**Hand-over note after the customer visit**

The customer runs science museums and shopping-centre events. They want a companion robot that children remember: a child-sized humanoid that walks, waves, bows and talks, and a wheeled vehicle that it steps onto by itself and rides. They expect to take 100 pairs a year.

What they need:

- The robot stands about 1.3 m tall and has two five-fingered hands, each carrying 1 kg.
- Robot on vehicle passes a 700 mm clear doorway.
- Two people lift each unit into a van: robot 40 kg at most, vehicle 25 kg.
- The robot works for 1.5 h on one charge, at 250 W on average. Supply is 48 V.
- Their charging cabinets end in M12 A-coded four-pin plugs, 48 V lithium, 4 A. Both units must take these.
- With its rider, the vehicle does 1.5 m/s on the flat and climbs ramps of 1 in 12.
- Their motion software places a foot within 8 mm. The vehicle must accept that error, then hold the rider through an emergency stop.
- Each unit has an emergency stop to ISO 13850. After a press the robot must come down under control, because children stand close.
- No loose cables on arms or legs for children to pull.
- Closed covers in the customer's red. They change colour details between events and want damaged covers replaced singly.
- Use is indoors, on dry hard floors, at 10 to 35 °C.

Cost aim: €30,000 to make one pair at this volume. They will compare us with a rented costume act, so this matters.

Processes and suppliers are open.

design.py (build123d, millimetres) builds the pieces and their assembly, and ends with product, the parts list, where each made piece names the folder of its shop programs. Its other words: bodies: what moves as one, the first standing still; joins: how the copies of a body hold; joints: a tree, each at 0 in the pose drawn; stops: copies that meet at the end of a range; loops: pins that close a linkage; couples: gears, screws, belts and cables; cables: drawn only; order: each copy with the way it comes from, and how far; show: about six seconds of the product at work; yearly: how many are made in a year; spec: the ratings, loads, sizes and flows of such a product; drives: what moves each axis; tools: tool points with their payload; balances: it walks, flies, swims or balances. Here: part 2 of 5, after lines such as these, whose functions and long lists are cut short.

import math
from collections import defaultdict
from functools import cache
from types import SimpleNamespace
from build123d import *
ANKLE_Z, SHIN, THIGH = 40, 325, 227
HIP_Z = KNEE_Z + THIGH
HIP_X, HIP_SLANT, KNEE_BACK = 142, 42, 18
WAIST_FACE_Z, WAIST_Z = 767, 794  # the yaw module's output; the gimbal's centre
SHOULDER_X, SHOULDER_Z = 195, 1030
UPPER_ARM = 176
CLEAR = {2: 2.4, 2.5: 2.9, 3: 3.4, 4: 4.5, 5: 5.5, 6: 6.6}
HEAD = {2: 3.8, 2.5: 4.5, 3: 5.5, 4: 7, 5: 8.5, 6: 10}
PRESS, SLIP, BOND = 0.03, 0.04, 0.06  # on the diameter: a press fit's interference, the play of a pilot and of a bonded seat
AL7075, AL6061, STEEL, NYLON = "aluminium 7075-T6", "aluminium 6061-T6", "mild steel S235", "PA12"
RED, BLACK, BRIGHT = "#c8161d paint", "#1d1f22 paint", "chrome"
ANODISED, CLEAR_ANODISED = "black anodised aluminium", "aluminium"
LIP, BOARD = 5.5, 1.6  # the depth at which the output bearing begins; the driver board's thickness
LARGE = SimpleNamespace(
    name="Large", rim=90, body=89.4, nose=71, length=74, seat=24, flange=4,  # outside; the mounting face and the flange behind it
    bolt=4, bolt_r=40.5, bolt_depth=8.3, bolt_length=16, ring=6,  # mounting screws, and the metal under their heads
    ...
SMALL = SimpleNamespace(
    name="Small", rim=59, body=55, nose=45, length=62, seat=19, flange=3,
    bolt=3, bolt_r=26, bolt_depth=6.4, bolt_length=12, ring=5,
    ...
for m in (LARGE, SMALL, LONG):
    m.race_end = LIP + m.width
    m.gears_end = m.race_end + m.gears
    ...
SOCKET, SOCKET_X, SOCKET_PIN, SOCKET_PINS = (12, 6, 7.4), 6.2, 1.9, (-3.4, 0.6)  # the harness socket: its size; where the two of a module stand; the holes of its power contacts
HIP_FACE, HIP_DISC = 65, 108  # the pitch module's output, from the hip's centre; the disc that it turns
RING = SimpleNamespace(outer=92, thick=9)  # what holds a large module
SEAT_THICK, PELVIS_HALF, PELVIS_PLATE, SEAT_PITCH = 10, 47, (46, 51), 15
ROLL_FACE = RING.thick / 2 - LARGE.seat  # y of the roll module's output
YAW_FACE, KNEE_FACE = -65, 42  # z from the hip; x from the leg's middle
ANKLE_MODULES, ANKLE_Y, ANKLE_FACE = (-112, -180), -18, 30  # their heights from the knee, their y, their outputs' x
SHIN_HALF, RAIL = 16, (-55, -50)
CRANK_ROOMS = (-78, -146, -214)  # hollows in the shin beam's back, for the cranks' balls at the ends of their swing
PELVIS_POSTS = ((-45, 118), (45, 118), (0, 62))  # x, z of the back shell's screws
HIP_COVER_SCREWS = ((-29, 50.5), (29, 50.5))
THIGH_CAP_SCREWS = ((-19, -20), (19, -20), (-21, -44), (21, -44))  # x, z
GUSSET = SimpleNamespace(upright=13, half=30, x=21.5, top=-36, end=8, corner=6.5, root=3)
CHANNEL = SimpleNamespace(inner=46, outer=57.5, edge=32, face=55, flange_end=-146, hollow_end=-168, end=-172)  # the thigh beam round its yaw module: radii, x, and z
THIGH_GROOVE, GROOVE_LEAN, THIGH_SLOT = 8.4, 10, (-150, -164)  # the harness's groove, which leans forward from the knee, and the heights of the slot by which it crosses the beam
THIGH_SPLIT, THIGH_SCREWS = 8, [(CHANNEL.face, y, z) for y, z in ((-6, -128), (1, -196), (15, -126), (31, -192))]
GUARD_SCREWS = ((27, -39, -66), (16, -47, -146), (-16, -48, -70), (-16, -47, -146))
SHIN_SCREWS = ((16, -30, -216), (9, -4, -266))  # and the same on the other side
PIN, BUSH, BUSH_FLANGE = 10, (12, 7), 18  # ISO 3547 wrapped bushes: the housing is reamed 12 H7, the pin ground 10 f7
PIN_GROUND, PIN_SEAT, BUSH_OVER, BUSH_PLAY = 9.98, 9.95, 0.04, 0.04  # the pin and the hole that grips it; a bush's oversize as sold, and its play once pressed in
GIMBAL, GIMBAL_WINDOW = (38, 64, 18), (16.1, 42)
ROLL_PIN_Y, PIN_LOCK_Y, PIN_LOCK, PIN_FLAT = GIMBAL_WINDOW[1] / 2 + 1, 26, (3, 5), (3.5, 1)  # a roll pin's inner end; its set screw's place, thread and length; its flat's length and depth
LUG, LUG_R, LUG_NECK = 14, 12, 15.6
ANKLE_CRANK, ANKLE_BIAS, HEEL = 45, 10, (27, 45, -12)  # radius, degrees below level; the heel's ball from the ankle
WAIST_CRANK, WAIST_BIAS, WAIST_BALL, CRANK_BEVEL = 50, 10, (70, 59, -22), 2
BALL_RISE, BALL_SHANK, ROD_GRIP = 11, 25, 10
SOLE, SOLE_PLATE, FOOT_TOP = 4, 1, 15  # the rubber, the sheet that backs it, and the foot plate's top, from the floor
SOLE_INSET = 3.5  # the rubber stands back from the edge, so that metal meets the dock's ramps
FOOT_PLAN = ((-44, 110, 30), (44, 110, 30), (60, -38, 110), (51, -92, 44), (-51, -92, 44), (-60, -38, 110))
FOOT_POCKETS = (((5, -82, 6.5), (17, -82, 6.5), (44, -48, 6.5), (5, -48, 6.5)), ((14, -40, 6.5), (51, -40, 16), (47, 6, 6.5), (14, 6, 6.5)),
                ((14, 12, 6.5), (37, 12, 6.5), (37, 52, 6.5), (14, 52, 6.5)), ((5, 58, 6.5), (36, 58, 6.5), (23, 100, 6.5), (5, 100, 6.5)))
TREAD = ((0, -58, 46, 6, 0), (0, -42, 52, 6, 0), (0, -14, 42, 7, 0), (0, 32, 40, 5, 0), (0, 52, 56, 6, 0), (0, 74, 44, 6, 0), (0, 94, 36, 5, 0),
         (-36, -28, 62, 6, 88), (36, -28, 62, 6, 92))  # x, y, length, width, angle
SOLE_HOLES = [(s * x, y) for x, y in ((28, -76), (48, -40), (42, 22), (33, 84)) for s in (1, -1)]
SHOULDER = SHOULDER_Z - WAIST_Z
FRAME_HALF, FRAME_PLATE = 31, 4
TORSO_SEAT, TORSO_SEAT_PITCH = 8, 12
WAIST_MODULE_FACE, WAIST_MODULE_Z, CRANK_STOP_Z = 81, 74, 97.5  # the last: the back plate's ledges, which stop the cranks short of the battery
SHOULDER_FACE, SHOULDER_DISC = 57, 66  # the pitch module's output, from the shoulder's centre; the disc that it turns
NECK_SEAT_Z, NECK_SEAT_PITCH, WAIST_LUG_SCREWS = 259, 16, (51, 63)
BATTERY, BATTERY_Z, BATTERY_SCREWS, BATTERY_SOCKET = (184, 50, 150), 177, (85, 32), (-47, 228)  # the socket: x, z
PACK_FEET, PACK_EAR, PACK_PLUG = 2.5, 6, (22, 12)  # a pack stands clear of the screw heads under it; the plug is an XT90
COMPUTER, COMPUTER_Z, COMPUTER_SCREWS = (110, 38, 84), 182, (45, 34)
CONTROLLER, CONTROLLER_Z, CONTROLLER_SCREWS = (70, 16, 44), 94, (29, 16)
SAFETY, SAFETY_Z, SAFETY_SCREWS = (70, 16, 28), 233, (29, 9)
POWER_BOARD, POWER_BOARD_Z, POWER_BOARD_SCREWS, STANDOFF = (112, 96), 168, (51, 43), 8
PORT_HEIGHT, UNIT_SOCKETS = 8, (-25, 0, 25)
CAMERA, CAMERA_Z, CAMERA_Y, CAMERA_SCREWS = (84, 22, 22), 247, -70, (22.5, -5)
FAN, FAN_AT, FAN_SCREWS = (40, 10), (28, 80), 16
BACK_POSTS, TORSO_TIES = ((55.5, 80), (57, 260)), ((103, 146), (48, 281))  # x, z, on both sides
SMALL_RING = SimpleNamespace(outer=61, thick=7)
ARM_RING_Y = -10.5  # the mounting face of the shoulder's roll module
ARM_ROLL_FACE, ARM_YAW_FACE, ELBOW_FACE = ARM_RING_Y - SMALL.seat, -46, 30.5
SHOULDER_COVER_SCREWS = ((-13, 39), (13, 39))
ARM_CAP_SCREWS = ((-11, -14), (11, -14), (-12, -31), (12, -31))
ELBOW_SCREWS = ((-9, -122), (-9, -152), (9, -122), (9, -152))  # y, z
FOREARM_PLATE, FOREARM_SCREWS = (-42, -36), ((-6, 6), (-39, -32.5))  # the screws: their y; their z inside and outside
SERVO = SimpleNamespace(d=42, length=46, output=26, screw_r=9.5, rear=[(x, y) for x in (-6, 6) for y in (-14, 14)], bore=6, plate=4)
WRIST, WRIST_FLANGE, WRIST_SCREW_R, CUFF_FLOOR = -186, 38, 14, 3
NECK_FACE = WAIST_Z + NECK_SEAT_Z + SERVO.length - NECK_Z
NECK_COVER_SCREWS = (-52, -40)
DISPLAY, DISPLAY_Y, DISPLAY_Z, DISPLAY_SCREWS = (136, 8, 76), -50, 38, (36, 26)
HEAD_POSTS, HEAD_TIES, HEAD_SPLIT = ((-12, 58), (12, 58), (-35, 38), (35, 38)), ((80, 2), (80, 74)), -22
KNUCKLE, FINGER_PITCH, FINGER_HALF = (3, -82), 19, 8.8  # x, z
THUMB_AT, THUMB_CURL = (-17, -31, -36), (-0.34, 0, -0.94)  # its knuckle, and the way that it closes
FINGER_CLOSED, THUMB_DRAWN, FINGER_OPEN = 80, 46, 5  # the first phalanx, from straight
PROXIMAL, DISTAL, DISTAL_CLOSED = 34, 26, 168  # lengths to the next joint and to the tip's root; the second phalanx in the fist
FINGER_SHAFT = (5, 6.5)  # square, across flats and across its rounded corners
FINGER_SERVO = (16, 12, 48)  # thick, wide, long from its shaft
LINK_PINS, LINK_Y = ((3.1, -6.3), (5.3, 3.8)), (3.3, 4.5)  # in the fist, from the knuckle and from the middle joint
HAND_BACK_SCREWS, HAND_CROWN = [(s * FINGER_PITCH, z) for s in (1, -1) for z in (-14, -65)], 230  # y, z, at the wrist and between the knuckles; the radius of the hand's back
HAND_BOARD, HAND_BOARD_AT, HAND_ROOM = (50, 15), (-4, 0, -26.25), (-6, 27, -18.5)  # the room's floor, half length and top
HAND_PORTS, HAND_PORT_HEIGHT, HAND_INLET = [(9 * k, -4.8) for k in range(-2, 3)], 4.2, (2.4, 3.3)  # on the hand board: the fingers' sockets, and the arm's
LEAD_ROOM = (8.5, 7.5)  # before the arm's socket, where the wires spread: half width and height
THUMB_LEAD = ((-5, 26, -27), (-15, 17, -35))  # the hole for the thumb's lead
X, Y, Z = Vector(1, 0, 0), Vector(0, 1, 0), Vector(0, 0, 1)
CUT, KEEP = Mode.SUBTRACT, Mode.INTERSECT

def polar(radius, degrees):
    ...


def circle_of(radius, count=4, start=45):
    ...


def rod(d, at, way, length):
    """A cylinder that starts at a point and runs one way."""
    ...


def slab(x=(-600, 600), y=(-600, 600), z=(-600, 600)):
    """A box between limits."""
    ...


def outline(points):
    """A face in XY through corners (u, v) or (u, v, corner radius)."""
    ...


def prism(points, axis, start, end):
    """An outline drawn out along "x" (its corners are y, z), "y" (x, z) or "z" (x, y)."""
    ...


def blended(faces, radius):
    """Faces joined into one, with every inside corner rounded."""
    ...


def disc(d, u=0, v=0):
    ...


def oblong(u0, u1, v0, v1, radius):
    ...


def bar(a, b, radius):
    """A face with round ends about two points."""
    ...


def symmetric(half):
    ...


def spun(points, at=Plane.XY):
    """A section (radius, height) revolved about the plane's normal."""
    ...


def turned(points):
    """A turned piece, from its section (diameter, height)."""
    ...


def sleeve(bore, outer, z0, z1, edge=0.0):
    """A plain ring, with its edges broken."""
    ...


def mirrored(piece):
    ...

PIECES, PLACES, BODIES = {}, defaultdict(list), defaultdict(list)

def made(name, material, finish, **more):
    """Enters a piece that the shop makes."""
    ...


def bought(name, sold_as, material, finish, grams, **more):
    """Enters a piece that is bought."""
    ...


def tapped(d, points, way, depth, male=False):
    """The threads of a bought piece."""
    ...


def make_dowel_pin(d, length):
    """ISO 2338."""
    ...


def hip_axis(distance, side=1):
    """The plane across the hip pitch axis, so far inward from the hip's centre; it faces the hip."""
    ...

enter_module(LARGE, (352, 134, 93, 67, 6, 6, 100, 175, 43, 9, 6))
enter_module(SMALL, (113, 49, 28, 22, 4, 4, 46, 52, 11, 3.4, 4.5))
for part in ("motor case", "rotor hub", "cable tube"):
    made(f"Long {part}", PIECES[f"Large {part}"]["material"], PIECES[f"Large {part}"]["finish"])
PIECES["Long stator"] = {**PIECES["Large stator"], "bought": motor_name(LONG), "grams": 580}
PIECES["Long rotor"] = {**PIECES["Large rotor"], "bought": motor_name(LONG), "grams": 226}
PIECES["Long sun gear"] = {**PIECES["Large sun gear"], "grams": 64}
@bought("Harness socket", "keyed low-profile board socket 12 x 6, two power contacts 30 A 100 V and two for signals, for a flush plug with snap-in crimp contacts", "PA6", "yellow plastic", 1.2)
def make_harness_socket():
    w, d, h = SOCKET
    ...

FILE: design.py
def output_holes(m, plane, thick, slot=0):
    """What a link needs to bolt to a module's output: four screws, two dowels, and the harness's way, which may be a slot along y. The plane lies on the output face."""
    holes = [rod(d, plane.from_local_coords(p), plane.z_dir, thick) for d, points in ((CLEAR[m.screw], circle_of(m.screw_r)), (m.dowel + 0.02, circle_of(m.screw_r, 2, 0))) for p in points]
    r = (m.tube - 0.5) / 2
    return holes + [prism(oblong(-r, r, min(slot, 0) - r, max(slot, 0) + r, r), "z", 0, thick).moved(plane.location) if slot else rod(2 * r, plane.origin, plane.z_dir, thick)]


def seat_holes(m, plane, thick):
    """What a link needs to hold a module: the pilot bore and four screws, sunk if the ring is thick. The plane lies on the mounting face."""
    holes = [rod(m.nose, plane.origin, plane.z_dir, thick)] + [rod(CLEAR[m.bolt], plane.from_local_coords(p), plane.z_dir, thick) for p in circle_of(m.bolt_r)]
    return holes + [rod(HEAD[m.bolt] + 0.5, plane.from_local_coords((*p, m.ring)), plane.z_dir, thick - m.ring) for p in circle_of(m.bolt_r) if thick > m.ring]


# ======== Pelvis
def hip_seat_middle(side):
    return hip_axis(HIP_FACE + LARGE.seat - SEAT_THICK / 2, side)


WAIST_SEAT_Z = WAIST_FACE_Z - LARGE.seat + SEAT_THICK / 2 - HIP_Z
HIP_RING_POST = 80  # on the hip axis, from the hip's centre
PELVIS_SCREWS = [(x, WAIST_SEAT_Z) for x in (-SEAT_PITCH, SEAT_PITCH)] + [
    (p.X, p.Z) for side in (1, -1) for v in (-SEAT_PITCH, SEAT_PITCH) for p in [hip_seat_middle(side).from_local_coords((0, v))]]


@made("Pelvis seat", AL7075, ANODISED)
def make_pelvis_seat():
    """Holds one large module between the pelvis plates."""
    r = RING.outer / 2
    with BuildPart() as seat:
        add(prism([(-22, -PELVIS_HALF), (22, -PELVIS_HALF), (r, -22, 20), (r, 22, 20), (22, PELVIS_HALF), (-22, PELVIS_HALF), (-r, 22, 20), (-r, -22, 20)], "z", 0, SEAT_THICK))
        add(seat_holes(LARGE, Plane.XY, SEAT_THICK), mode=CUT)
        add([rod(5, (x, s * PELVIS_HALF, SEAT_THICK / 2), -s * Y, 11) for x in (-SEAT_PITCH, SEAT_PITCH) for s in (1, -1)], mode=CUT)
    return seat.part


@made("Pelvis plate", AL7075, ANODISED)
def make_pelvis_plate():
    """Front and back of the pelvis; three shallow slots locate the seats."""
    inner, outer = PELVIS_PLATE
    a, b = (hip_axis(HIP_FACE + 9).from_local_coords((0, v)) for v in (22, -22))
    half = [(23, WAIST_SEAT_Z + 6.5, 3), (34, WAIST_SEAT_Z - 16, 20), (a.X, a.Z, 5), (b.X, b.Z, 5), (36, 52, 15)]
    with BuildPart() as plate:
        add(prism(symmetric(half), "y", inner, outer))
        add(prism([(0, 132, 7), (52, 73, 7), (-52, 73, 7)], "y", inner, outer), mode=CUT)
        slot = slab((-60, 60), (inner, PELVIS_HALF), (-SEAT_THICK / 2 - 0.03, SEAT_THICK / 2 + 0.03))
        add([slot.moved(Pos(0, 0, WAIST_SEAT_Z))] + [slot.moved(Pos(hip_seat_middle(s).origin) * Rot(0, s * (HIP_SLANT - 90), 0)) for s in (1, -1)], mode=CUT)
        add([rod(CLEAR[5], (x, inner, z), Y, 5) for x, z in PELVIS_SCREWS], mode=CUT)
        add([rod(3, (x, inner, z), Y, 5) for x, z in PELVIS_POSTS] + [rod(3, hip_axis(HIP_RING_POST + 4, s).origin + Y * inner, Y, 5) for s in (1, -1)], mode=CUT)
    return plate.part


# ======== Leg frames
def ring_web(ring, half, under, radius):
    """The outline that joins a ring, on its tangents, to the underside of a disc."""
    x, z = polar(ring / 2, math.degrees(math.atan2(under, half) - math.acos(ring / 2 / math.hypot(half, under))))
    return symmetric([(x, z), (half, under, radius), (half + 1.3 * radius, under), (half + 1.3 * radius, under + 0.4)])


@made("Hip bracket", AL7075, ANODISED)
def make_hip_bracket():
    """A disc on the pitch module (z is its axis), and on it the ring that holds the roll module."""
    under, half = HIP_FACE - LARGE.plate, RING.thick / 2
    with BuildPart() as bracket:
        add(rod(HIP_DISC, (0, 0, under), Z, LARGE.plate))
        with BuildSketch(Plane.XY.offset(HIP_FACE)):
            Circle(HIP_DISC / 2 - 3)
            Circle(LARGE.hub / 2 + 1, mode=CUT)
            Rectangle(HIP_DISC, 14, mode=CUT)
            Rectangle(5, HIP_DISC, mode=CUT)
            fillet(vertices(), 4.5)
        extrude(amount=-5.5, mode=CUT)
        add([rod(RING.outer, (0, -half, 0), Y, RING.thick), prism(ring_web(RING.outer, 36, under, 8.5), "y", -half, half)])
        add(seat_holes(LARGE, Plane((0, half, 0), X, -Y), RING.thick), mode=CUT)
        add(output_holes(LARGE, Plane((0, 0, HIP_FACE), X, -Z), LARGE.plate, -9), mode=CUT)
        add(prism(oblong(-4.75, 4.75, -4.75, 13.75, 4.75), "z", under - 8, under), mode=CUT)  # the harness turns here
        add([rod(3, (x, -half, z), Y, RING.thick) for x, z in HIP_COVER_SCREWS], mode=CUT)
    return bracket.part


def corner_bracket(m, face, drop, foot, screws):
    """An angle from a roll module's output, at y = face, down to a yaw module's output, at z = drop."""
    r, back = m.hub / 2 + 1.5, face - m.plate
    with BuildPart() as bracket:
        add(rod(2 * r, (0, back, 0), Y, m.plate))
        add(prism([(-r, 0), (r, 0), (foot, drop + m.plate), (foot, drop), (-foot, drop), (-foot, drop + m.plate)], "y", back, face))
        add(prism([(-foot, back), (foot, back), (foot, face), (r, r, r - 1), (-r, r, r - 1), (-foot, face)], "z", drop, drop + m.plate))
        add(output_holes(m, Plane((0, face, 0), X, -Y), m.plate, drop + m.plate + m.tube / 2) + output_holes(m, Plane((0, 0, drop), X, Z), m.plate, -3), mode=CUT)
        add([rod(3, (x, back, z), Y, m.plate) for x, z in screws], mode=CUT)
    return bracket.part


@made("Thigh bracket", AL7075, ANODISED)
def make_thigh_bracket():
    """The whole leg hangs on it: a thick upright on the roll module, and two gussets that pass under that module's nose to the foot on the yaw module."""
    r, half, back, floor = LARGE.hub / 2 + 1.5, GUSSET.half, ROLL_FACE - GUSSET.upright, YAW_FACE + LARGE.plate
    with BuildPart() as channel:
        add(prism(oblong(-GUSSET.x, GUSSET.x, floor, 60, GUSSET.corner), "y", ROLL_FACE, 60))
        fillet(channel.faces().sort_by(Axis.Y)[0].edges(), GUSSET.root)
    with BuildPart() as bracket:
        add([rod(2 * r, (0, back, 0), Y, r - back), prism(symmetric([(r, 0), (half, GUSSET.top), (half, YAW_FACE)]), "y", back, r)])
        add(prism([(back, r), (back, YAW_FACE), (r, YAW_FACE), (r, floor), (GUSSET.end, floor, GUSSET.corner), (ROLL_FACE, GUSSET.top, GUSSET.corner), (ROLL_FACE, r)], "x", -half, half), mode=KEEP)
        add(prism(symmetric([(half, back), (half, ROLL_FACE), (r, r, r - 1)]), "z", YAW_FACE, r), mode=KEEP)
        add(channel.part, mode=CUT)
        add(output_holes(LARGE, Plane((0, ROLL_FACE + GUSSET.root, 0), X, -Y), GUSSET.upright + GUSSET.root, floor + LARGE.tube / 2), mode=CUT)
        add(output_holes(LARGE, Plane((0, 0, YAW_FACE), X, Z), LARGE.plate + 1, -3) + [rod(3, (x, back, z), Y, 7.5) for x, z in THIGH_CAP_SCREWS], mode=CUT)
    return bracket.part


def on_groove(z):
    return KNEE_BACK - (z + THIGH) * math.tan(math.radians(GROOVE_LEAN)), z


@made("Left thigh beam", AL7075, ANODISED)
def make_left_thigh_beam():
    """A ring over the yaw module, a curved channel round its outer side, and a thick cheek down to the knee's output."""
    low, end, sunk = YAW_FACE - LARGE.seat, CHANNEL.hollow_end, KNEE_FACE + LARGE.plate
    top, r, half, face = low + RING.thick, LARGE.hub / 2 + 2.5, RING.outer / 2, CHANNEL.face
    side = [(-half, top), (half, top), (half, -128, 30), (35, -158, 30), (35, -178, 30), (KNEE_BACK + r, -212, 30), (KNEE_BACK + r, -THIGH - r, r), (KNEE_BACK - r, -THIGH - r, r),
            (KNEE_BACK - r, -212, 30), (-half, -135, 30)]
    with BuildPart() as beam:
        add([prism(side, "x", CHANNEL.edge, face), slab((0, CHANNEL.edge), (-half, half), (low, top)), rod(RING.outer, (0, 0, low), Z, RING.thick)])
        add(slab((0, 99), z=(CHANNEL.end, 0)) - rod(2 * CHANNEL.outer, (0, 0, CHANNEL.end), Z, -CHANNEL.end), mode=CUT)
        add([rod(2 * CHANNEL.inner, (0, 0, end), Z, low - end), slab((0, KNEE_FACE), z=(-300, CHANNEL.flange_end))], mode=CUT)
        knee = (KNEE_BACK, -THIGH)
        add([rod(2 * LARGE.screw_r + HEAD[LARGE.screw] + 2, (sunk, *knee), X, face - sunk), prism(bar(on_groove(THIGH_SLOT[0]), knee, THIGH_GROOVE / 2), "x", sunk, face),
             prism(bar(*map(on_groove, THIGH_SLOT), THIGH_GROOVE / 2), "x", KNEE_FACE, face)], mode=CUT)  # for the screws' heads and the harness
        add(seat_holes(LARGE, Plane.XY.offset(low), RING.thick) + output_holes(LARGE, Plane((KNEE_FACE, *knee), Y, X), LARGE.plate, 9), mode=CUT)
        add([rod(3, p, -X, face - KNEE_FACE) for p in THIGH_SCREWS], mode=CUT)
    return beam.part


@made("Right thigh beam", AL7075, ANODISED)
def make_right_thigh_beam():
    return mirrored(make_left_thigh_beam())


def lug(z, top):
    """The eye that hangs in a gimbal, with its neck up to top."""
    return prism(blended([disc(2 * LUG_R, 0, z), outline(oblong(-LUG_NECK / 2, LUG_NECK / 2, z, top, 0))], 8.5), "x", -LUG / 2, LUG / 2)


@made("Left shin beam", AL7075, ANODISED)
def make_left_shin_beam():
    """Three module rings on a front rail, ribs between them, and an I section down to the ankle's eye."""
    knee, ring = KNEE_FACE - LARGE.seat, ANKLE_FACE - SMALL.seat
    upper, lower = ANKLE_MODULES
    reach, back = SMALL.rim / 2 + 1.5, ANKLE_Y + 27
    profile = [(RAIL[0], -58, 8), (-24, -47, 3), (back, -47), (back, -262, 40), (LUG_NECK / 2, -292), (-LUG_NECK / 2, -292), (-LUG_NECK / 2, -287, 9), (-24, -262, 30), (RAIL[0], -203, 20)]
    cheek = blended([disc(RING.outer, KNEE_BACK), outline([(-27, 8), (-48, -58, 8), (-48, -76, 4), (back, -76, 4), (back, -40)])], 4.5)
    with BuildPart() as beam:
        add(prism(profile, "x", -SHIN_HALF, SHIN_HALF))
        add([rod(30, (-SHIN_HALF, back + 9, z), X, 2 * SHIN_HALF) for z in CRANK_ROOMS], mode=CUT)
        for z, side in ((upper, 1), (lower, -1)):
            pocket = [(ANKLE_Y - reach, z - reach, 24), (back + 9, z - reach), (back + 9, z + reach), (ANKLE_Y - reach, z + reach, 24)]
            add(prism(pocket, "x", *sorted((side * ring, -side * SHIN_HALF))), mode=CUT)
            add(seat_holes(SMALL, Plane((side * ring, ANKLE_Y, z), Y, side * X), SMALL.ring), mode=CUT)
        add(prism([(-42, -62, 4.5), (-20, -52, 4.5), (back + 9, -52), (back + 9, upper + reach + 3), (-42, upper + reach + 3, 4.5)], "x", -SHIN_HALF, ring), mode=CUT)
        web = [(-37, -225, 4.5), (back - 4, -225, 4.5), (back - 4, -258, 4.5), (-21, -258, 4.5)]
        add([prism(web, "x", 2, SHIN_HALF), prism(web, "x", -SHIN_HALF, -2), slab((9, SHIN_HALF), z=(-SHIN, -221)), slab((-SHIN_HALF, -9), z=(-SHIN, -221))], mode=CUT)
        add([slab((LUG / 2, SHIN_HALF), z=(-SHIN, -274)), slab((-SHIN_HALF, -LUG / 2), z=(-SHIN, -274))], mode=CUT)
        add(lug(-SHIN, -280))
        add([prism(cheek, "x", knee, knee + RING.thick), prism(profile, "x", SHIN_HALF, knee) & prism(cheek, "x", SHIN_HALF, knee)])
        add(seat_holes(LARGE, Plane((knee, KNEE_BACK, 0), Y, X), RING.thick), mode=CUT)
        add(rod(BUSH[0], (-LUG / 2, 0, -SHIN), X, LUG), mode=CUT)
        add([rod(3, (x, y, z), -X * math.copysign(1, x), 9) for x, y, z in GUARD_SCREWS + SHIN_SCREWS + tuple((-x, y, z) for x, y, z in SHIN_SCREWS)], mode=CUT)
    return beam.part


@made("Right shin beam", AL7075, ANODISED)
def make_right_shin_beam():
    return mirrored(make_left_shin_beam())


# ======== Gimbal, cranks and rods
PIN_LOCKS = [(0, s * PIN_LOCK_Y, GIMBAL[2] / 2) for s in (1, -1)]


@made("Gimbal", AL7075, ANODISED)
def make_gimbal():
    """It narrows toward the roll pins, where the ankle's rods swing past. A set screw locks each roll pin in its short seat."""
    w, d, h = GIMBAL
    with BuildPart() as gimbal:
        with BuildSketch():
            add(outline(symmetric([(11, -d / 2, 4), (w / 2, -9, 8), (w / 2, 9, 8), (11, d / 2, 4)])))
            RectangleRounded(*GIMBAL_WINDOW, 3.2, mode=CUT)
        extrude(amount=h / 2, both=True)
        add([rod(PIN_SEAT, (-w / 2, 0, 0), X, w), rod(PIN_SEAT, (0, -d / 2, 0), Y, d)], mode=CUT)
        add([rod(PIN_LOCK[0], p, -Z, h / 2) for p in PIN_LOCKS], mode=CUT)
    return gimbal.part


def yoke(floor, half=13, rear=14):
    """The two lugs that carry a gimbal's roll pins, standing on a plate at z = floor, and their bores. half, rear: the rear one's half width and thickness."""
    y = GIMBAL[1] / 2 + 1.05
    front, back = (symmetric([(x, floor), (x, -5, 10), (9, 10.5, 8.5)]) for x in (13, half))
    return [prism(back, "y", y, y + rear), prism(front, "y", -y - 10, -y)], [rod(BUSH[0], (0, y, 0), Y, rear), rod(BUSH[0], (0, -y, 0), -Y, 10)]


def crank(radius):
    with BuildPart() as arm:
        with BuildSketch():
            Circle(SMALL.hub / 2)
            with Locations((0, radius)):
                Circle(6.5)
            lean = math.degrees(math.asin((SMALL.hub / 2 - 6.5) / radius))
            (a, b), (c, d) = polar(SMALL.hub / 2, lean), polar(6.5, lean)
            Polygon((a, b), (c, d + radius), (-c, d + radius), (-a, b), align=None)
        extrude(amount=SMALL.plate)
        add(output_holes(SMALL, Plane.XY, SMALL.plate) + [rod(6, (0, radius, 0), Z, SMALL.plate)], mode=CUT)
    return arm.part


@made("Ankle crank", AL7075, ANODISED)
def make_ankle_crank():
    return crank(ANKLE_CRANK)


@made("Waist crank", AL7075, ANODISED)
def make_waist_crank():
    """Bevelled on its outer side, where it swings past the back shell."""
    with BuildPart() as arm:
        add(crank(WAIST_CRANK))
        chamfer(arm.faces().sort_by(Axis.Z)[-1].outer_wire().edges(), CRANK_BEVEL)
    return arm.part


def crank_ball(face, y, z, radius, bias, side=1):
    """Where the ball on a crank lies."""
    back, down = polar(radius, bias)
    return Vector(side * (face - BALL_RISE), y + back, z - down)


def push_rod(upper, lower):
    """Screwed into both ball sockets, with the thread locked; z runs from the lower ball to the upper."""
    a, b = BALL_SHANK - ROD_GRIP, (upper - Vector(lower)).length - BALL_SHANK + ROD_GRIP
    run = ROD_GRIP + 4
    return turned([(0, a), (4.6, a), (6, a + 0.7), (6, a + run), (8, a + run), (8, b - run), (6, b - run), (6, b - 0.7), (4.6, b), (0, b)])


ANKLE_BALLS = [crank_ball(ANKLE_FACE, ANKLE_Y, z + SHIN, ANKLE_CRANK, ANKLE_BIAS) for z in ANKLE_MODULES]


@made("Long ankle rod", AL7075, ANODISED)
def make_long_ankle_rod():
    return push_rod(ANKLE_BALLS[0], HEEL)


@made("Short ankle rod", AL7075, ANODISED)
def make_short_ankle_rod():
    return push_rod(ANKLE_BALLS[1], HEEL)


BALL_JOINT = "wide-angle ball joint M6, ball 10, 30 deg each way"


@bought("Ball stud", BALL_JOINT, "hardened steel", "blackened steel", 6, threads=tapped(6, [(0, 0, -BALL_RISE)], -Z, SMALL.plate, male=True))
def make_ball_stud():
    with BuildPart() as stud:
        with BuildSketch(Plane.XZ):
            Circle(5)
            Rectangle(4.6, BALL_RISE, align=(Align.CENTER, Align.MAX))
            split(bisect_by=Plane.YZ)
        revolve(axis=Axis.Z)
        add(rod(6, (0, 0, -BALL_RISE), -Z, SMALL.plate))
        with BuildSketch(Plane.XY.offset(-BALL_RISE)):
            RegularPolygon(4, 6, major_radius=False)
        extrude(amount=2)
    return stud.part


@bought("Ball socket", BALL_JOINT, "steel", "blackened steel", 12, threads=tapped(6, [(0, 0, BALL_SHANK)], -Z, ROD_GRIP + 1))
def make_ball_socket():
    """Open toward -x; the shank runs along z."""
    with BuildPart() as socket:
        with BuildSketch(Plane.XY):
            add(outline([(-2.4, 0), (6.4, 0), (6.4, 6.8, 3.5), (-2.4, 6.8)]))
            Circle(5.03, mode=CUT)
        revolve(axis=Axis.X)
        add(spun([(0, 5.5), (2.3, 5.5), (2.3, 8), (4.5, 13), (4.5, BALL_SHANK), (0, BALL_SHANK)]))
        add(rod(6, (0, 0, BALL_SHANK), -Z, ROD_GRIP + 1), mode=CUT)
    return socket.part


@bought("Gimbal bush", "flanged composite bush 10 x 12 x 7, flange 18", "mild steel strip with sintered bronze and PTFE lining", "tin-plated steel", 2.87)
def make_gimbal_bush():
    """As sold: its housing closes it by its oversize."""
    bore, outer = PIN_GROUND + BUSH_PLAY + BUSH_OVER, BUSH[0] + BUSH_OVER
    return turned([(bore, 1), (BUSH_FLANGE, 1), (BUSH_FLANGE, 0), (outer, 0), (outer, 1.6 - BUSH[1]), (BUSH[0] - 0.5, 1 - BUSH[1]), (bore, 1 - BUSH[1])])


PIVOT_PINS = {"Pitch pin": 36, "Roll pin": 20, "Rocker pin": 36}
for pivot_pin, pin_length in PIVOT_PINS.items():
    bought(pivot_pin, f"precision shaft {PIN} f7 x {pin_length}, hardened and ground, ends chamfered", "hardened stainless steel", "ground steel", round(0.6 * pin_length))
PIECES["Roll pin"]["bought"] += ", with a set screw flat"


def make_pivot_pin(name):
    return make_dowel_pin(PIN_GROUND, PIVOT_PINS[name])


def make_roll_pin():
    """The set screw stands between the flat's shoulders."""
    (length, depth), middle = PIN_FLAT, PIN_LOCK_Y - ROLL_PIN_Y
    with BuildPart() as pin:
        add(make_pivot_pin("Roll pin"))
        add(slab(y=(PIN / 2 - depth, PIN), z=(middle - length / 2, middle + length / 2)), mode=CUT)
    return pin.part


# ======== Foot
@made("Foot plate", AL6061, "#3a3d42 anodised aluminium")
def make_foot_plate():
    """Pocketed from below, where the sole plate closes it; the heel lug takes both ball studs."""
    low, top = SOLE + SOLE_PLATE - ANKLE_Z, FOOT_TOP - ANKLE_Z
    lugs, bores = yoke(top, HEEL[0] - BALL_RISE, 18)
    with BuildPart() as foot:
        add(prism(FOOT_PLAN, "z", low, top))
        chamfer(foot.faces().sort_by(Axis.Z)[-1].edges(), 3)
        add(lugs)
        add(bores + [rod(6, (BALL_RISE - HEEL[0], *HEEL[1:]), X, 2 * (HEEL[0] - BALL_RISE))], mode=CUT)
        add([prism([(s * x, y, r) for x, y, r in pocket], "z", low, top - 2.5) for pocket in FOOT_POCKETS for s in (1, -1)], mode=CUT)
        add([rod(3, (x, y, low), Z, 7) for x, y in SOLE_HOLES], mode=CUT)
    return foot.part


@made("Sole plate", AL6061, "#3a3d42 anodised aluminium")
def make_sole_plate():
    """Backs the rubber all over and floors its tread; the two are changed together, by eight screws."""
    with BuildPart() as plate:
        with BuildSketch():
            add(outline(FOOT_PLAN))
            with Locations(*SOLE_HOLES):
                Circle(CLEAR[3] / 2, mode=CUT)
        extrude(amount=SOLE_PLATE)
    return plate.part


@made("Sole", "rubber NR", "#4a4a68 rubber")
def make_sole():
    with BuildPart() as sole:
        add(prism(grown(FOOT_PLAN, -SOLE_INSET), "z", 0, SOLE))
        with BuildSketch():
            for x, y, length, width, angle in TREAD:
                with Locations((x, y)):
                    SlotOverall(length, width, angle)
            with Locations(*SOLE_HOLES):
                Circle(3.5)
        extrude(amount=SOLE, mode=CUT)
    return sole.part


# ======== Waist and torso frame
def both(points):
    return [(s * x, z) for x, z in points for s in (1, -1)]


def four(half, z=0):
    return [(s * half[0], z + t * half[1]) for s in (1, -1) for t in (1, -1)]


WAIST_FLOOR = WAIST_FACE_Z - WAIST_Z
WAIST_COVER_SCREWS = [(x, -GIMBAL[1] / 2 - 11.05, WAIST_FLOOR + 4) for x in (-7, 7)]


@made("Waist plate", AL7075, ANODISED)
def make_waist_plate():
    """On the yaw module: the gimbal's yoke, and behind it a beam for the two ball studs."""
    top, (x, y, z), front = WAIST_FLOOR + LARGE.plate, WAIST_BALL, WAIST_COVER_SCREWS[0][1]
    lugs, bores = yoke(top)
    half = [(13, front), (13, -28, 7), (25, -12, 12), (25, 24, 8), (x - BALL_RISE, y - 7), (x - BALL_RISE, y + 7)]
    with BuildPart() as plate:
        add(prism(symmetric(half), "z", WAIST_FLOOR, top))
        add(lugs + [prism(symmetric([(13, y - 20), (13, y - 7, 5.5), *half[-2:]]), "z", WAIST_FLOOR, z + 6)])
        add(bores + [rod(6, (s * (x - BALL_RISE), y, z), -s * X, 11) for s in (1, -1)] + [rod(3, p, Y, 8) for p in WAIST_COVER_SCREWS], mode=CUT)
        add(output_holes(LARGE, Plane.XY.offset(WAIST_FLOOR), LARGE.plate, 14), mode=CUT)
    return plate.part


@made("Waist lug", AL7075, ANODISED)
def make_waist_lug():
    low, high = WAIST_LUG_SCREWS[0] - 6, WAIST_LUG_SCREWS[1] + 6
    half = [(LUG_NECK / 2, 22), (LUG_NECK / 2, 30, 8.5), (FRAME_HALF, low), (FRAME_HALF, high)]
    with BuildPart() as piece:
        add([lug(0, 22), prism(symmetric(half), "x", -LUG / 2, LUG / 2)])
        add([rod(BUSH[0], (-LUG / 2, 0, 0), X, LUG), rod(20, (-LUG / 2, 0, 54), X, LUG)], mode=CUT)
        add([rod(5, (0, s * FRAME_HALF, z), -s * Y, 13) for z in WAIST_LUG_SCREWS for s in (1, -1)], mode=CUT)
    return piece.part


WAIST_CRANK_BALL = crank_ball(WAIST_MODULE_FACE, 0, WAIST_MODULE_Z, WAIST_CRANK, WAIST_BIAS)


@made("Waist rod", AL7075, ANODISED)
def make_waist_rod():
    return push_rod(WAIST_CRANK_BALL, WAIST_BALL)


SHOULDER_RING_SCREWS = (-27.5, 27.5)


@made("Torso seat", AL7075, ANODISED)
def make_torso_seat():
    """Holds one small module between the torso plates."""
    with BuildPart() as seat:
        add(prism([(-20, -FRAME_HALF), (20, -FRAME_HALF), (32, -14, 14), (32, 14, 14), (20, FRAME_HALF), (-20, FRAME_HALF), (-32, 14, 14), (-32, -14, 14)], "z", 0, TORSO_SEAT))
        add(seat_holes(SMALL, Plane.XY, TORSO_SEAT) + [rod(3, (x, 0, 0), Z, TORSO_SEAT) for x in SHOULDER_RING_SCREWS], mode=CUT)
        add([rod(4, (x, s * FRAME_HALF, TORSO_SEAT / 2), -s * Y, 8.5) for x in (-TORSO_SEAT_PITCH, TORSO_SEAT_PITCH) for s in (1, -1)], mode=CUT)
    return seat.part


def servo_rear_holes(plane, thick):
    return [rod(CLEAR[3], plane.from_local_coords(p), plane.z_dir, thick) for p in SERVO.rear] + [rod(SERVO.bore + 0.5, plane.origin, plane.z_dir, thick)]


def servo_output_holes(plane):
    return [rod(CLEAR[3], plane.from_local_coords(p), plane.z_dir, SERVO.plate) for p in circle_of(SERVO.screw_r, 4, 0)] + [rod(SERVO.bore + 0.5, plane.origin, plane.z_dir, SERVO.plate)]


@made("Neck seat", AL6061, ANODISED)
def make_neck_seat():
    with BuildPart() as seat:
        add(slab((-22, 22), (-FRAME_HALF, FRAME_HALF), (-TORSO_SEAT, 0)))
        add(servo_rear_holes(Plane.XY.offset(-TORSO_SEAT), TORSO_SEAT), mode=CUT)
        add([rod(4, (x, s * FRAME_HALF, -TORSO_SEAT / 2), -s * Y, 8.5) for x in (-NECK_SEAT_PITCH, NECK_SEAT_PITCH) for s in (1, -1)], mode=CUT)
    return seat.part


SEAT_X = [face - SMALL.seat + TORSO_SEAT / 2 for face in (WAIST_MODULE_FACE, SHOULDER_X - SHOULDER_FACE)]
FRAME_SCREWS = both([(x, z + t * TORSO_SEAT_PITCH) for x, z in zip(SEAT_X, (WAIST_MODULE_Z, SHOULDER)) for t in (1, -1)] + [(NECK_SEAT_PITCH, NECK_SEAT_Z - TORSO_SEAT / 2)])
FAN_HOLES = both([(FAN_AT[0] + t * FAN_SCREWS, FAN_AT[1] - t * FAN_SCREWS) for t in (1, -1)])


def torso_plate(windows, rounds, holes, flank=None):
    """Cut in the flat, where y is the robot's height. flank: its edge between the waist's seat and the shoulder's."""
    waist, shoulder = (x + TORSO_SEAT / 2 for x in SEAT_X)
    low = WAIST_MODULE_Z - 21
    half = [(14, 44, 5), (38, low, 10), (waist + 1, low, 5), *(flank or [(waist + 1, 196, 30)]), (shoulder, SHOULDER - 20, 3), (shoulder, SHOULDER + 20, 3), (54, NECK_SEAT_Z + 7, 20)]
    with BuildPart() as plate:
        with BuildSketch():
            add(outline(symmetric(half)))
            for corners in windows + [[(s * 66, 218, 5), (s * 109, 228, 5), (s * 109, 246, 5), (s * 66, 253, 5)] for s in (1, -1)]:
                add(outline(corners), mode=CUT)
            for d, points in [(CLEAR[4], FRAME_SCREWS), (CLEAR[5], [(0, z) for z in WAIST_LUG_SCREWS])] + rounds + holes:
                with Locations(*points):
                    Circle(d / 2, mode=CUT)
        extrude(amount=FRAME_PLATE)
    return plate.part


@made("Front plate", AL6061, ANODISED)
def make_front_plate():
    return torso_plate([oblong(-36, 36, 124, 230, 10), oblong(-20, 20, 76, 114, 8)], [],
                       [(CLEAR[3], four(COMPUTER_SCREWS, COMPUTER_Z) + four(CONTROLLER_SCREWS, CONTROLLER_Z) + both([(CAMERA_SCREWS[0], CAMERA_Z + CAMERA_SCREWS[1])]))])

@made("Back plate", AL6061, ANODISED)
def make_back_plate():
    """Wider than the front one, under the battery's screws and over the waist's cranks; the battery's plug comes through a window."""
    (x, z), (w, h), edge = BATTERY_SOCKET, PACK_PLUG, BATTERY[0] / 2
    return torso_plate([oblong(-42, 42, 120, 212, 10), oblong(x - w / 2 - 1, x + w / 2 + 1, z - h / 2 - 2, z + h / 2 + 2, 3)], [(FAN[0] - 4, both([FAN_AT]))],
                       [(4, four(BATTERY_SCREWS, BATTERY_Z)), (3, four(POWER_BOARD_SCREWS, POWER_BOARD_Z) + both(BACK_POSTS) + FAN_HOLES), (CLEAR[3], four(SAFETY_SCREWS, SAFETY_Z))],
                       [(SEAT_X[0] + TORSO_SEAT / 2 + 1, CRANK_STOP_Z, 8), (edge, CRANK_STOP_Z, 3), (edge, 203, 12)])


@made("Power board", "FR4", "green")
def make_power_board():
    with BuildPart() as board:
        with BuildSketch():
            RectangleRounded(*POWER_BOARD, 3)
            with Locations(*four(POWER_BOARD_SCREWS)):
                Circle(1.6, mode=CUT)
        extrude(amount=BOARD)
    return board.part


@bought("Standoff", "male-female hexagon standoff M3 x 8 + 4, 5.5 across flats, brass", "brass", "brass", 1.5, threads=tapped(3, [(0, 0, 0)], -Z, 4, male=True) + tapped(3, [(0, 0, STANDOFF)], -Z, 6))
def make_standoff():
    with BuildPart() as post:
        with BuildSketch():
            RegularPolygon(2.75, 6, major_radius=False)
        extrude(amount=STANDOFF)
        add(rod(3, (0, 0, 0), -Z, 4))
        add(rod(3, (0, 0, STANDOFF), -Z, 6), mode=CUT)
    return post.part


def cased(size, screws, radius=4, fins=0):
    """A bought unit in its case, standing on z = 0, with tapped holes underneath and sockets in both ends."""
    w, h, d = size
    with BuildPart() as unit:
        add(prism(oblong(-w / 2, w / 2, -d / 2, d / 2, radius), "z", 0, h))
        add([rod(3, (x, y, 0), Z, 7) for x, y in screws], mode=CUT)
        add([slab((x - 6, x + 6), (y - 8, y + 8), (h - 8, h)) for x in UNIT_SOCKETS for y in (-d / 2, d / 2)], mode=CUT)
        if fins:
            with Locations((0, 0, h)), GridLocations(w / (fins + 1), 1, fins, 1):
                Box(w / (fins + 1) - 2, d - 24, h / 1.5, mode=CUT)
    return unit.part


def underneath(screws):
    return {"threads": tapped(3, [(x, y, 0) for x, y in screws], Z, 7)}


@bought("Computer", "embedded AI computer 12 V 25 W, with USB and Ethernet hosts, heat sink and radio", "aluminium", "black aluminium", 360, **underneath(four(COMPUTER_SCREWS)))
def make_computer():
    return cased(COMPUTER, four(COMPUTER_SCREWS), fins=11)


@bought("Motion controller", "real-time motion controller 12 V 4 W, six CAN-FD ports, two stop inputs, four sensor inputs, two 2 A outputs, inertial unit and radio link", "aluminium", "blue aluminium", 70, **underneath(four(CONTROLLER_SCREWS)))
def make_motion_controller():
    return cased(CONTROLLER, four(CONTROLLER_SCREWS))


@bought("Safety unit", "two-channel emergency stop unit 12 V 2 W, with fail-safe radio link, two instant and three timed outputs, feedback and mode inputs", "aluminium", "yellow aluminium", 45, **underneath(four(SAFETY_SCREWS)))
def make_safety_unit():
    return cased(SAFETY, four(SAFETY_SCREWS))


@bought("Depth camera", "stereo depth camera USB 5 V 2 W", "aluminium", "black aluminium", 65, **underneath(both([CAMERA_SCREWS])))
def make_depth_camera():
    w, h, d = CAMERA
    with BuildPart() as camera:
        add(prism(oblong(-w / 2, w / 2, -d / 2, d / 2, d / 2 - 1), "z", 0, h))
        add([rod(3, (x, y, 0), Z, 7) for x, y in both([CAMERA_SCREWS])] + [rod(8, (x, 0, h), -Z, 1) for x in (-28, -10, 10, 28)], mode=CUT)
    return camera.part


@bought("Camera spacer", "aluminium spacer 3.4 x 7 x 35", "aluminium", "aluminium", 2.6)
def make_camera_spacer():
    return sleeve(3.4, 7, 0, -CAMERA_Y - FRAME_HALF - FRAME_PLATE)


def battery(size, bevel, screws, socket):
    """A pack in its hard case, on four feet, which are screwed down beside the cells. bevel: of its two long upper edges, across and down."""
    w, h, d = size
    with BuildPart() as pack:
        add(prism(symmetric([(w / 2, PACK_FEET, 4), (w / 2, PACK_FEET + h - bevel[1], 4), (w / 2 - bevel[0], PACK_FEET + h, 4)]), "y", -d / 2, d / 2))
        fillet([e for f in pack.faces().filter_by(Axis.Y) for e in f.edges()], 3)
        add([rod(12, (x, y, 0), Z, PACK_EAR) for x, y in screws])
        add([rod(CLEAR[4], (x, y, 0), Z, PACK_EAR) for x, y in screws] + [rod(9, (x, y, PACK_EAR), Z, h) for x, y in screws], mode=CUT)
        with Locations(socket):
            Box(*PACK_PLUG, PACK_PLUG[1], mode=CUT)
    return pack.part


PACK_NAME = "lithium-ion pack 48 V {} Ah, {} cylindrical cells 21700 in a hard case, 45 A and 90 A for 1 s, with fuse, protection board, thermistor, switch input and charge input"


@bought("Battery", PACK_NAME.format(10, 26), "lithium-ion cells in PC-ABS V0", "blue plastic", 2350)
def make_battery():
    """Two tiers of upright cells, each in rows of seven and six."""
    x, z = BATTERY_SOCKET
    return battery(BATTERY, (39, 25), four(BATTERY_SCREWS), (-x, z - BATTERY_Z, PACK_FEET))


@bought("Fan", "axial fan 40 x 40 x 10, 12 V 1 W, 11 m3/h", "PBT-GF30", "black plastic", 14)
def make_fan():
    with BuildPart() as fan:
        with BuildSketch():
            RectangleRounded(FAN[0], FAN[0], 3)
            Circle(FAN[0] / 2 - 1, mode=CUT)
            Circle(10)
            with PolarLocations(14.5, 7):
                Rectangle(11, 1.2, rotation=25)
            with GridLocations(2 * FAN_SCREWS, 2 * FAN_SCREWS, 2, 2):
                Circle(1.7, mode=CUT)
        extrude(amount=FAN[1])
    return fan.part


# ======== Arm frames
@made("Shoulder bracket", AL7075, ANODISED)
def make_shoulder_bracket():
    """A disc on the pitch module (z is its axis), and on it the ring that holds the roll module."""
    under, front = SHOULDER_FACE - SMALL.plate, ARM_RING_Y - SMALL_RING.thick
    with BuildPart() as bracket:
        add([rod(SHOULDER_DISC, (0, 0, under), Z, SMALL.plate), rod(SMALL_RING.outer, (0, front, 0), Y, SMALL_RING.thick)])
        add(prism(ring_web(SMALL_RING.outer, 19, under, 6.5), "y", front, ARM_RING_Y))
        add(seat_holes(SMALL, Plane((0, ARM_RING_Y, 0), X, -Y), SMALL_RING.thick) + output_holes(SMALL, Plane((0, 0, SHOULDER_FACE), X, -Z), SMALL.plate, -6), mode=CUT)
        add([rod(3, (x, front, z), Y, SMALL_RING.thick) for x, z in SHOULDER_COVER_SCREWS], mode=CUT)
    return bracket.part


@made("Arm bracket", AL7075, ANODISED)
def make_arm_bracket():
    return corner_bracket(SMALL, ARM_ROLL_FACE, ARM_YAW_FACE, 18, ARM_CAP_SCREWS)


@made("Elbow beam", AL7075, ANODISED)
def make_elbow_beam():
    """A ring round the yaw module, and a strap down its outer side to the elbow's output."""
    low, r, out = ARM_YAW_FACE - SMALL.seat, SMALL.hub / 2 + 1.5, ELBOW_FACE + SMALL.plate
    top = low + SMALL_RING.thick
    with BuildPart() as beam:
        add([prism(symmetric([(19, top), (19, low), (r, -UPPER_ARM)]), "x", ELBOW_FACE, out), rod(2 * r, (ELBOW_FACE, 0, -UPPER_ARM), X, SMALL.plate)])
        add(prism(blended([disc(SMALL_RING.outer), outline(oblong(0, out, -19, 19, 0))], 7), "z", low, top))
        add(seat_holes(SMALL, Plane.XY.offset(low), SMALL_RING.thick) + output_holes(SMALL, Plane((ELBOW_FACE, 0, -UPPER_ARM), Y, X), SMALL.plate, 5), mode=CUT)
        add(prism(oblong(-3, 3, -127, -114, 2.9), "x", ELBOW_FACE, out), mode=CUT)  # for the harness
        add([rod(3, (ELBOW_FACE, y, z), X, SMALL.plate) for y, z in ELBOW_SCREWS], mode=CUT)
    return beam.part


FOREARM_SIDES = (-SERVO.d / 2, ELBOW_FACE - SMALL.seat + SMALL_RING.thick)
FOREARM_POSTS = [((x, y, z), way) for x, z, way in zip(FOREARM_SIDES, FOREARM_SCREWS[1], (-X, X)) for y in FOREARM_SCREWS[0]]


@made("Forearm beam", AL7075, ANODISED)
def make_forearm_beam():
    """A ring round the elbow module, and below it the plate from which the roll servo hangs."""
    seat, (low, high), (inner, outer) = ELBOW_FACE - SMALL.seat, FOREARM_PLATE, FOREARM_SIDES
    with BuildPart() as beam:
        add([rod(SMALL_RING.outer, (seat, 0, 0), X, SMALL_RING.thick), prism([(-29.5, -7.7), (29.5, -7.7), (20, low), (-20, low)], "x", seat, outer)])
        add(prism([(inner, -20, 8), (seat, -20), (seat, 20), (inner, 20, 8)], "z", low, high))
        add(seat_holes(SMALL, Plane((seat, 0, 0), Y, X), SMALL_RING.thick) + servo_rear_holes(Plane.XY.offset(low), high - low), mode=CUT)
        add([rod(3, p, -way, 8) for p, way in FOREARM_POSTS], mode=CUT)
    return beam.part


SERVO_NAME = "hollow geared bus servo 42 x 46, 48 V, 50 to 1, 5 N m, with driver and absolute encoder"


@bought("Servo case", SERVO_NAME, "aluminium", "black aluminium", 140, threads=tapped(3, [(x, y, -SERVO.length) for x, y in SERVO.rear], Z, 7))
def make_servo_case():
    with BuildPart() as case:
        add(turned([(SERVO.bore, -SERVO.length), (SERVO.d - 1, -SERVO.length), (SERVO.d, 0.5 - SERVO.length), (SERVO.d, -3), (SERVO.d - 2, -2), (SERVO.output + 0.06, -2), (SERVO.output + 0.06, -9.03), (SERVO.bore, -9.03)]))
        add([rod(3, (x, y, -SERVO.length), Z, 7) for x, y in SERVO.rear], mode=CUT)
    return case.part


@bought("Servo output", SERVO_NAME, "steel", "steel", 25, threads=tapped(3, [(x, y, 0) for x, y in circle_of(SERVO.screw_r, 4, 0)], -Z, 7))
def make_servo_output():
    with BuildPart() as output:
        add(sleeve(SERVO.bore, SERVO.output, -9, 0))
        add([rod(3, (x, y, 0), -Z, 7) for x, y in circle_of(SERVO.screw_r, 4, 0)], mode=CUT)
    return output.part


WRIST_TOP = FOREARM_PLATE[0] - SERVO.length


@made("Wrist post", AL7075, CLEAR_ANODISED)
def make_wrist_post():
    """A hollow spool from the roll servo to the hand; the upper screws are driven through the lower flange."""
    with BuildPart() as post:
        add(turned([(SERVO.bore, WRIST_TOP), (SERVO.output + 1, WRIST_TOP), (SERVO.output + 1, WRIST_TOP - SERVO.plate), (12, WRIST_TOP - SERVO.plate), (12, WRIST + 6),
                    (WRIST_FLANGE, WRIST + 6), (WRIST_FLANGE, WRIST), (SERVO.bore, WRIST)]))
        add([rod(CLEAR[3], (x, y, WRIST_TOP), -Z, SERVO.plate) for x, y in circle_of(SERVO.screw_r, 4, 0)], mode=CUT)
        add([rod(6.2, (x, y, WRIST), Z, 6) for x, y in circle_of(SERVO.screw_r, 4, 0)] + [rod(3, (x, y, WRIST), Z, 6) for x, y in circle_of(WRIST_SCREW_R)], mode=CUT)
    return post.part


# ======== Neck and head frames
NECK_SIDE = SERVO.length / 2


@made("Neck bracket", AL7075, ANODISED)
def make_neck_bracket():
    back = -NECK_SIDE - SERVO.plate
    with BuildPart() as bracket:
        add(prism([(back, -14), (14, -14, 13), (14, 14, 13), (back, 14)], "z", NECK_FACE, NECK_FACE + SERVO.plate))
        add(prism([(-14, NECK_FACE), (14, NECK_FACE), (14, 19, 8), (-14, 19, 8)], "x", back, -NECK_SIDE))
        add(servo_output_holes(Plane.XY.offset(NECK_FACE)) + servo_rear_holes(Plane((back, 0, 0), Y, X), SERVO.plate), mode=CUT)
        add([rod(3, (back, 0, z), X, SERVO.plate) for z in NECK_COVER_SCREWS], mode=CUT)
    return bracket.part


@made("Head carrier", AL7075, ANODISED)
def make_head_carrier():
    """From the pitch servo's output forward to the plate that carries display and shells."""
    back, (w, h), side = DISPLAY_Y + 4, DISPLAY_SCREWS, NECK_SIDE + SERVO.plate
    with BuildPart() as carrier:
        add(prism([(back, DISPLAY_Z - h - 5), (-12, -15, 12), (15, -15, 14), (15, 15, 12), (back, DISPLAY_Z + h + 5)], "x", NECK_SIDE, side))
        add(prism(oblong(-w - 5, w + 5, DISPLAY_Z - h - 5, DISPLAY_Z + h + 5, 5), "y", DISPLAY_Y, back))
        add([prism(oblong(-28, 14, 18, 42, 6), "y", DISPLAY_Y, back), prism([(-39, 14, 4.2), (-18, 3, 4.2), (-6, 22, 4.2), (-39, 52, 4.2)], "x", NECK_SIDE, side)], mode=CUT)
        add(servo_output_holes(Plane((NECK_SIDE, 0, 0), Y, X)), mode=CUT)
        add([rod(CLEAR[3], (x, DISPLAY_Y, z), Y, 4) for x, z in four(DISPLAY_SCREWS, DISPLAY_Z)] + [rod(3, (x, DISPLAY_Y, z), Y, 4) for x, z in HEAD_POSTS], mode=CUT)
    return carrier.part


@bought("Display", "6 inch LCD module 5 V 4 W, with USB hub and sound card", "glass and FR4", "black glass", 120, **underneath(four(DISPLAY_SCREWS)))
def make_display():
    w, h, d = DISPLAY
    with BuildPart() as display:
        add(prism(oblong(-w / 2, w / 2, -d / 2, d / 2, 6), "z", 0, h))
        add([rod(3, (x, y, 0), Z, 7) for x, y in four(DISPLAY_SCREWS)], mode=CUT)
    return display.part


# ======== Hand. A digit is built in the fist, about its knuckle, which turns about y
def along(length, degrees):
    """A point of a digit that hangs along -z and closes toward -x."""
    a, b = polar(length, degrees)
    return -b, -a


MIDDLE = along(PROXIMAL, FINGER_CLOSED)
LINK_ENDS = LINK_PINS[0], (MIDDLE[0] + LINK_PINS[1][0], MIDDLE[1] + LINK_PINS[1][1])


def across(d, point, y0, y1):
    return rod(d, (point[0], y0, point[1]), Y, y1 - y0)


SERVO_BACK_SCREW, SERVO_SIDE_SCREW = (FINGER_SERVO[0] / 2, 0, 28), (0, -FINGER_SERVO[1] / 2, 38)
FINGER_DRIVE = "worm-geared finger servo 12 V, self-locking, 0.8 N m, with position sensor and CAN"


@bought("Finger servo case", FINGER_DRIVE, "aluminium", "black aluminium", 19, threads=tapped(2, [SERVO_BACK_SCREW], -X, 6) + tapped(2, [SERVO_SIDE_SCREW], Y, FINGER_SERVO[1]))
def make_finger_servo_case():
    """Its head is narrowed on one side, where the link is pinned."""
    t, w, long = FINGER_SERVO
    with BuildPart() as case:
        add([slab((-t / 2, t / 2), (-w / 2, w / 2), (10.5, long)), prism(bar((0, 0), (0, 12), 8.3), "y", -w / 2, LINK_Y[0] - 0.1) & slab(z=(-9, 10.5))])
        add([across(FINGER_SHAFT[1] + 0.04, (0, 0), -w, w), across(1.96, LINK_PINS[0], -4, w), rod(2, SERVO_BACK_SCREW, -X, 6), rod(2, SERVO_SIDE_SCREW, Y, w)], mode=CUT)
    return case.part


def shaft_section(play):
    half = (FINGER_SHAFT[0] + play) / 2
    return across(FINGER_SHAFT[1] + play, (0, 0), -FINGER_HALF, FINGER_HALF) & slab((-half, half), z=(-half, half))


@bought("Finger servo shaft", FINGER_DRIVE, "steel", "steel", 3)
def make_finger_servo_shaft():
    with BuildPart() as shaft:
        add(shaft_section(0))
    return shaft.part


@made("First phalanx", NYLON, "#2f3740 paint")
def make_first_phalanx():
    """A channel, open toward the palm; its cheeks are bonded on the servo's square shaft, and bear the middle joint's pin."""
    inner = FINGER_SERVO[1] / 2 + 0.3
    with BuildPart() as phalanx:
        add(prism(bar((0, 0), MIDDLE, 9.4), "y", -FINGER_HALF, FINGER_HALF))
        fillet([e for f in phalanx.faces().filter_by(Axis.Y) for e in f.edges()], 2.2)
        way = Rot(0, FINGER_CLOSED, 0)
        add([slab((-12, 7.6), (-inner, inner), (-60, 20)).moved(way), across(21, (0, 0), -inner, inner), across(21, MIDDLE, -inner, inner), slab((0, 12), (-inner, inner), (-7, 20)).moved(way),
             slab((0, 12), (-inner, inner), (-60, 6 - PROXIMAL)).moved(way)], mode=CUT)
        add([shaft_section(BOND), across(2.12, MIDDLE, -FINGER_HALF, FINGER_HALF)], mode=CUT)
    return phalanx.part


TIP_PLANE = Plane(origin=(MIDDLE[0] + along(DISTAL, DISTAL_CLOSED)[0], 0, MIDDLE[1] + along(DISTAL, DISTAL_CLOSED)[1]), x_dir=Y, z_dir=(along(1, DISTAL_CLOSED)[0], 0, along(1, DISTAL_CLOSED)[1]))


@made("Second phalanx", NYLON, "#2f3740 paint")
def make_second_phalanx():
    """A tongue in the first phalanx, with holes for two grooved pins, and a peg for the tip."""
    with BuildPart() as phalanx:
        add(prism(oblong(-FINGER_HALF + 0.3, FINGER_HALF - 0.3, -8, 8, 6), "z", 12.5 - DISTAL, 0).moved(TIP_PLANE.location))
        add(prism(bar(MIDDLE, (MIDDLE[0] + along(10, DISTAL_CLOSED)[0], MIDDLE[1] + along(10, DISTAL_CLOSED)[1]), 7.8), "y", -FINGER_SERVO[1] / 2, LINK_Y[0] - 0.1))
        add([across(5, MIDDLE, 0, FINGER_SERVO[1] / 2), rod(8, TIP_PLANE.origin, TIP_PLANE.z_dir, 4)])
        add([across(1.96, p, -FINGER_HALF, FINGER_HALF) for p in (MIDDLE, LINK_ENDS[1])], mode=CUT)
    return phalanx.part


@made("Fingertip", NYLON, RED)
def make_fingertip():
    with BuildPart() as tip:
        add(prism(oblong(-FINGER_HALF + 0.3, FINGER_HALF - 0.3, -8, 8, 6.5), "z", 0, 14))
        fillet(tip.faces().sort_by(Axis.Z)[-1].edges(), 6)
        add(rod(8.2, (0, 0, 0), Z, 4.5), mode=CUT)
    return tip.part


@made("Finger link", "brass C260", "brass")
def make_finger_link():
    """Half-hard sheet, which runs on its stainless pins without galling."""
    length = math.dist(*LINK_ENDS)
    with BuildPart() as link:
        with BuildSketch():
            add(bar((0, 0), (length, 0), 2.2))
            with Locations((0, 0), (length, 0)):
                Circle(1.1, mode=CUT)
        extrude(amount=LINK_Y[1] - LINK_Y[0])
    return link.part


@bought("Link pin", "grooved pin with round head ISO 8746, 2 x 8", "stainless steel", "stainless steel", 0.2)
def make_link_pin():
    return turned([(0, -8), (1.6, -8), (2, -7.6), (2, 0), (3.5, 0), (3.2, 0.7), (1.6, 1.3), (0, 1.3)])


@bought("Finger pin", "grooved pin with centre grooves ISO 8742, 2 x 16", "stainless steel", "stainless steel", 0.4)
def make_finger_pin():
    return make_dowel_pin(2, 16)


FINGERS = [(KNUCKLE[0], FINGER_PITCH * (k - 1.5), KNUCKLE[1]) for k in range(4)]
THUMB = Plane(origin=THUMB_AT, x_dir=-Vector(THUMB_CURL), z_dir=Y)
PALM_BACK = KNUCKLE[0] + FINGER_SERVO[0] / 2
PALM_PLAN = ((-19, -6), (19, -6), (37, -26, 14), (39, KNUCKLE[1] + 11), (-39, KNUCKLE[1] + 11), (-37, -26, 14))  # y, z


@made("Left palm", NYLON, "#3d4247 paint")
def make_left_palm():
    """Four beds for the fingers' servos, open toward the back of the hand, and one across the ball of the thumb."""
    t, w, long = FINGER_SERVO
    with BuildPart() as palm:
        add(prism(PALM_PLAN, "x", -14, PALM_BACK))
        fillet([e for e in palm.faces().sort_by(Axis.X)[0].edges() if e.center().Z < -7], 5)
        add(rod(WRIST_FLANGE, (0, 0, 0), -Z, 12) - slab((PALM_BACK, 30), z=(-30, -6)))
        add(prism(oblong(-t / 2 - 3, t / 2 + 3, -w / 2 - 3, w / 2 + 3, 5), "z", 11, long + 4).moved(THUMB.location))
        bed = slab((-t / 2 - 0.1, t / 2 + 0.1), (-w / 2, w / 2 + 0.2), (-20, long)) + slab((-t / 2 - 0.6, t / 2 + 0.6), (-w / 2, w / 2 + 0.2), (-20, 11))
        add([bed.moved(THUMB.location), prism([(11, 11, 10), (11, -40), (-40, -40), (-40, 11)], "y", -10, 10).moved(THUMB.location)], mode=CUT)
        add([slab((-t / 2, 30), (-w / 2 - 0.1, w / 2 + 0.1), (0, long)).moved(Pos(p)) for p in FINGERS], mode=CUT)
        add(rod(CLEAR[2], SERVO_SIDE_SCREW, -Y, 4).moved(THUMB.location), mode=CUT)
        add([rod(CLEAR[3], (x, y, 0), -Z, 4) for x, y in circle_of(WRIST_SCREW_R)] + [rod(6.2, (x, y, -4), -Z, 90) for x, y in circle_of(WRIST_SCREW_R)], mode=CUT)
        (floor, half, top), low, lead = HAND_ROOM, KNUCKLE[1] + long - 0.01, Vector(THUMB_LEAD[1]) - THUMB_LEAD[0]
        add([rod(SERVO.bore, (0, 0, 0), -Z, 20), rod(4, THUMB_LEAD[0], lead, lead.length + 2), slab((HAND_BOARD_AT[0], 30), (-half, half), (low, top)),
             slab((floor, 30), (-half, half), (low + 1.2, top - 1.2)), slab((HAND_BOARD_AT[0], 30), (-LEAD_ROOM[0], LEAD_ROOM[0]), (top - 1, top + LEAD_ROOM[1]))], mode=CUT)  # the harness, and the hand board on two ledges
        add([rod(2.3, (PALM_BACK, y, z), -X, 9) for y, z in HAND_BACK_SCREWS], mode=CUT)
    return palm.part


@made("Right palm", NYLON, "#3d4247 paint")
def make_right_palm():
    return mirrored(make_left_palm())


@made("Hand board", "FR4", "green")
def make_hand_board():
    with BuildPart() as board:
        with BuildSketch():
            RectangleRounded(*HAND_BOARD, 1)
            with Locations(*[(HAND_INLET[0] - x, HAND_INLET[1]) for x in SOCKET_PINS]):
                Circle(SOCKET_PIN / 2, mode=CUT)
        extrude(amount=BOARD)
    return board.part


@made("Hand back", NYLON, RED)
def make_hand_back():
    """A crowned plate that closes the palm and shields the knuckles."""
    plan = [(-17, -9, 4), (17, -9, 4), (37, -27, 14), (39, KNUCKLE[1] - 6, 9), (-39, KNUCKLE[1] - 6, 9), (-37, -27, 14)]
    with BuildPart() as back:
        add(prism(plan, "x", PALM_BACK, PALM_BACK + 10))
        add(Solid.make_sphere(HAND_CROWN, Plane(origin=(PALM_BACK + 10 - HAND_CROWN, 0, -46))), mode=KEEP)
        add(slab((0, KNUCKLE[0] + 10.2), z=(-99, KNUCKLE[1] + 10.5)), mode=CUT)
        add([rod(d, Vector(p) + SERVO_BACK_SCREW + X * rise, X, 12) for p in FINGERS for d, rise in ((CLEAR[2], 0), (4.4, 4))], mode=CUT)
        add([rod(3.2, (PALM_BACK, y, z), X, 2.5) for y, z in HAND_BACK_SCREWS] + [rod(6.2, (PALM_BACK + 2.5, y, z), X, 9) for y, z in HAND_BACK_SCREWS], mode=CUT)
    return back.part
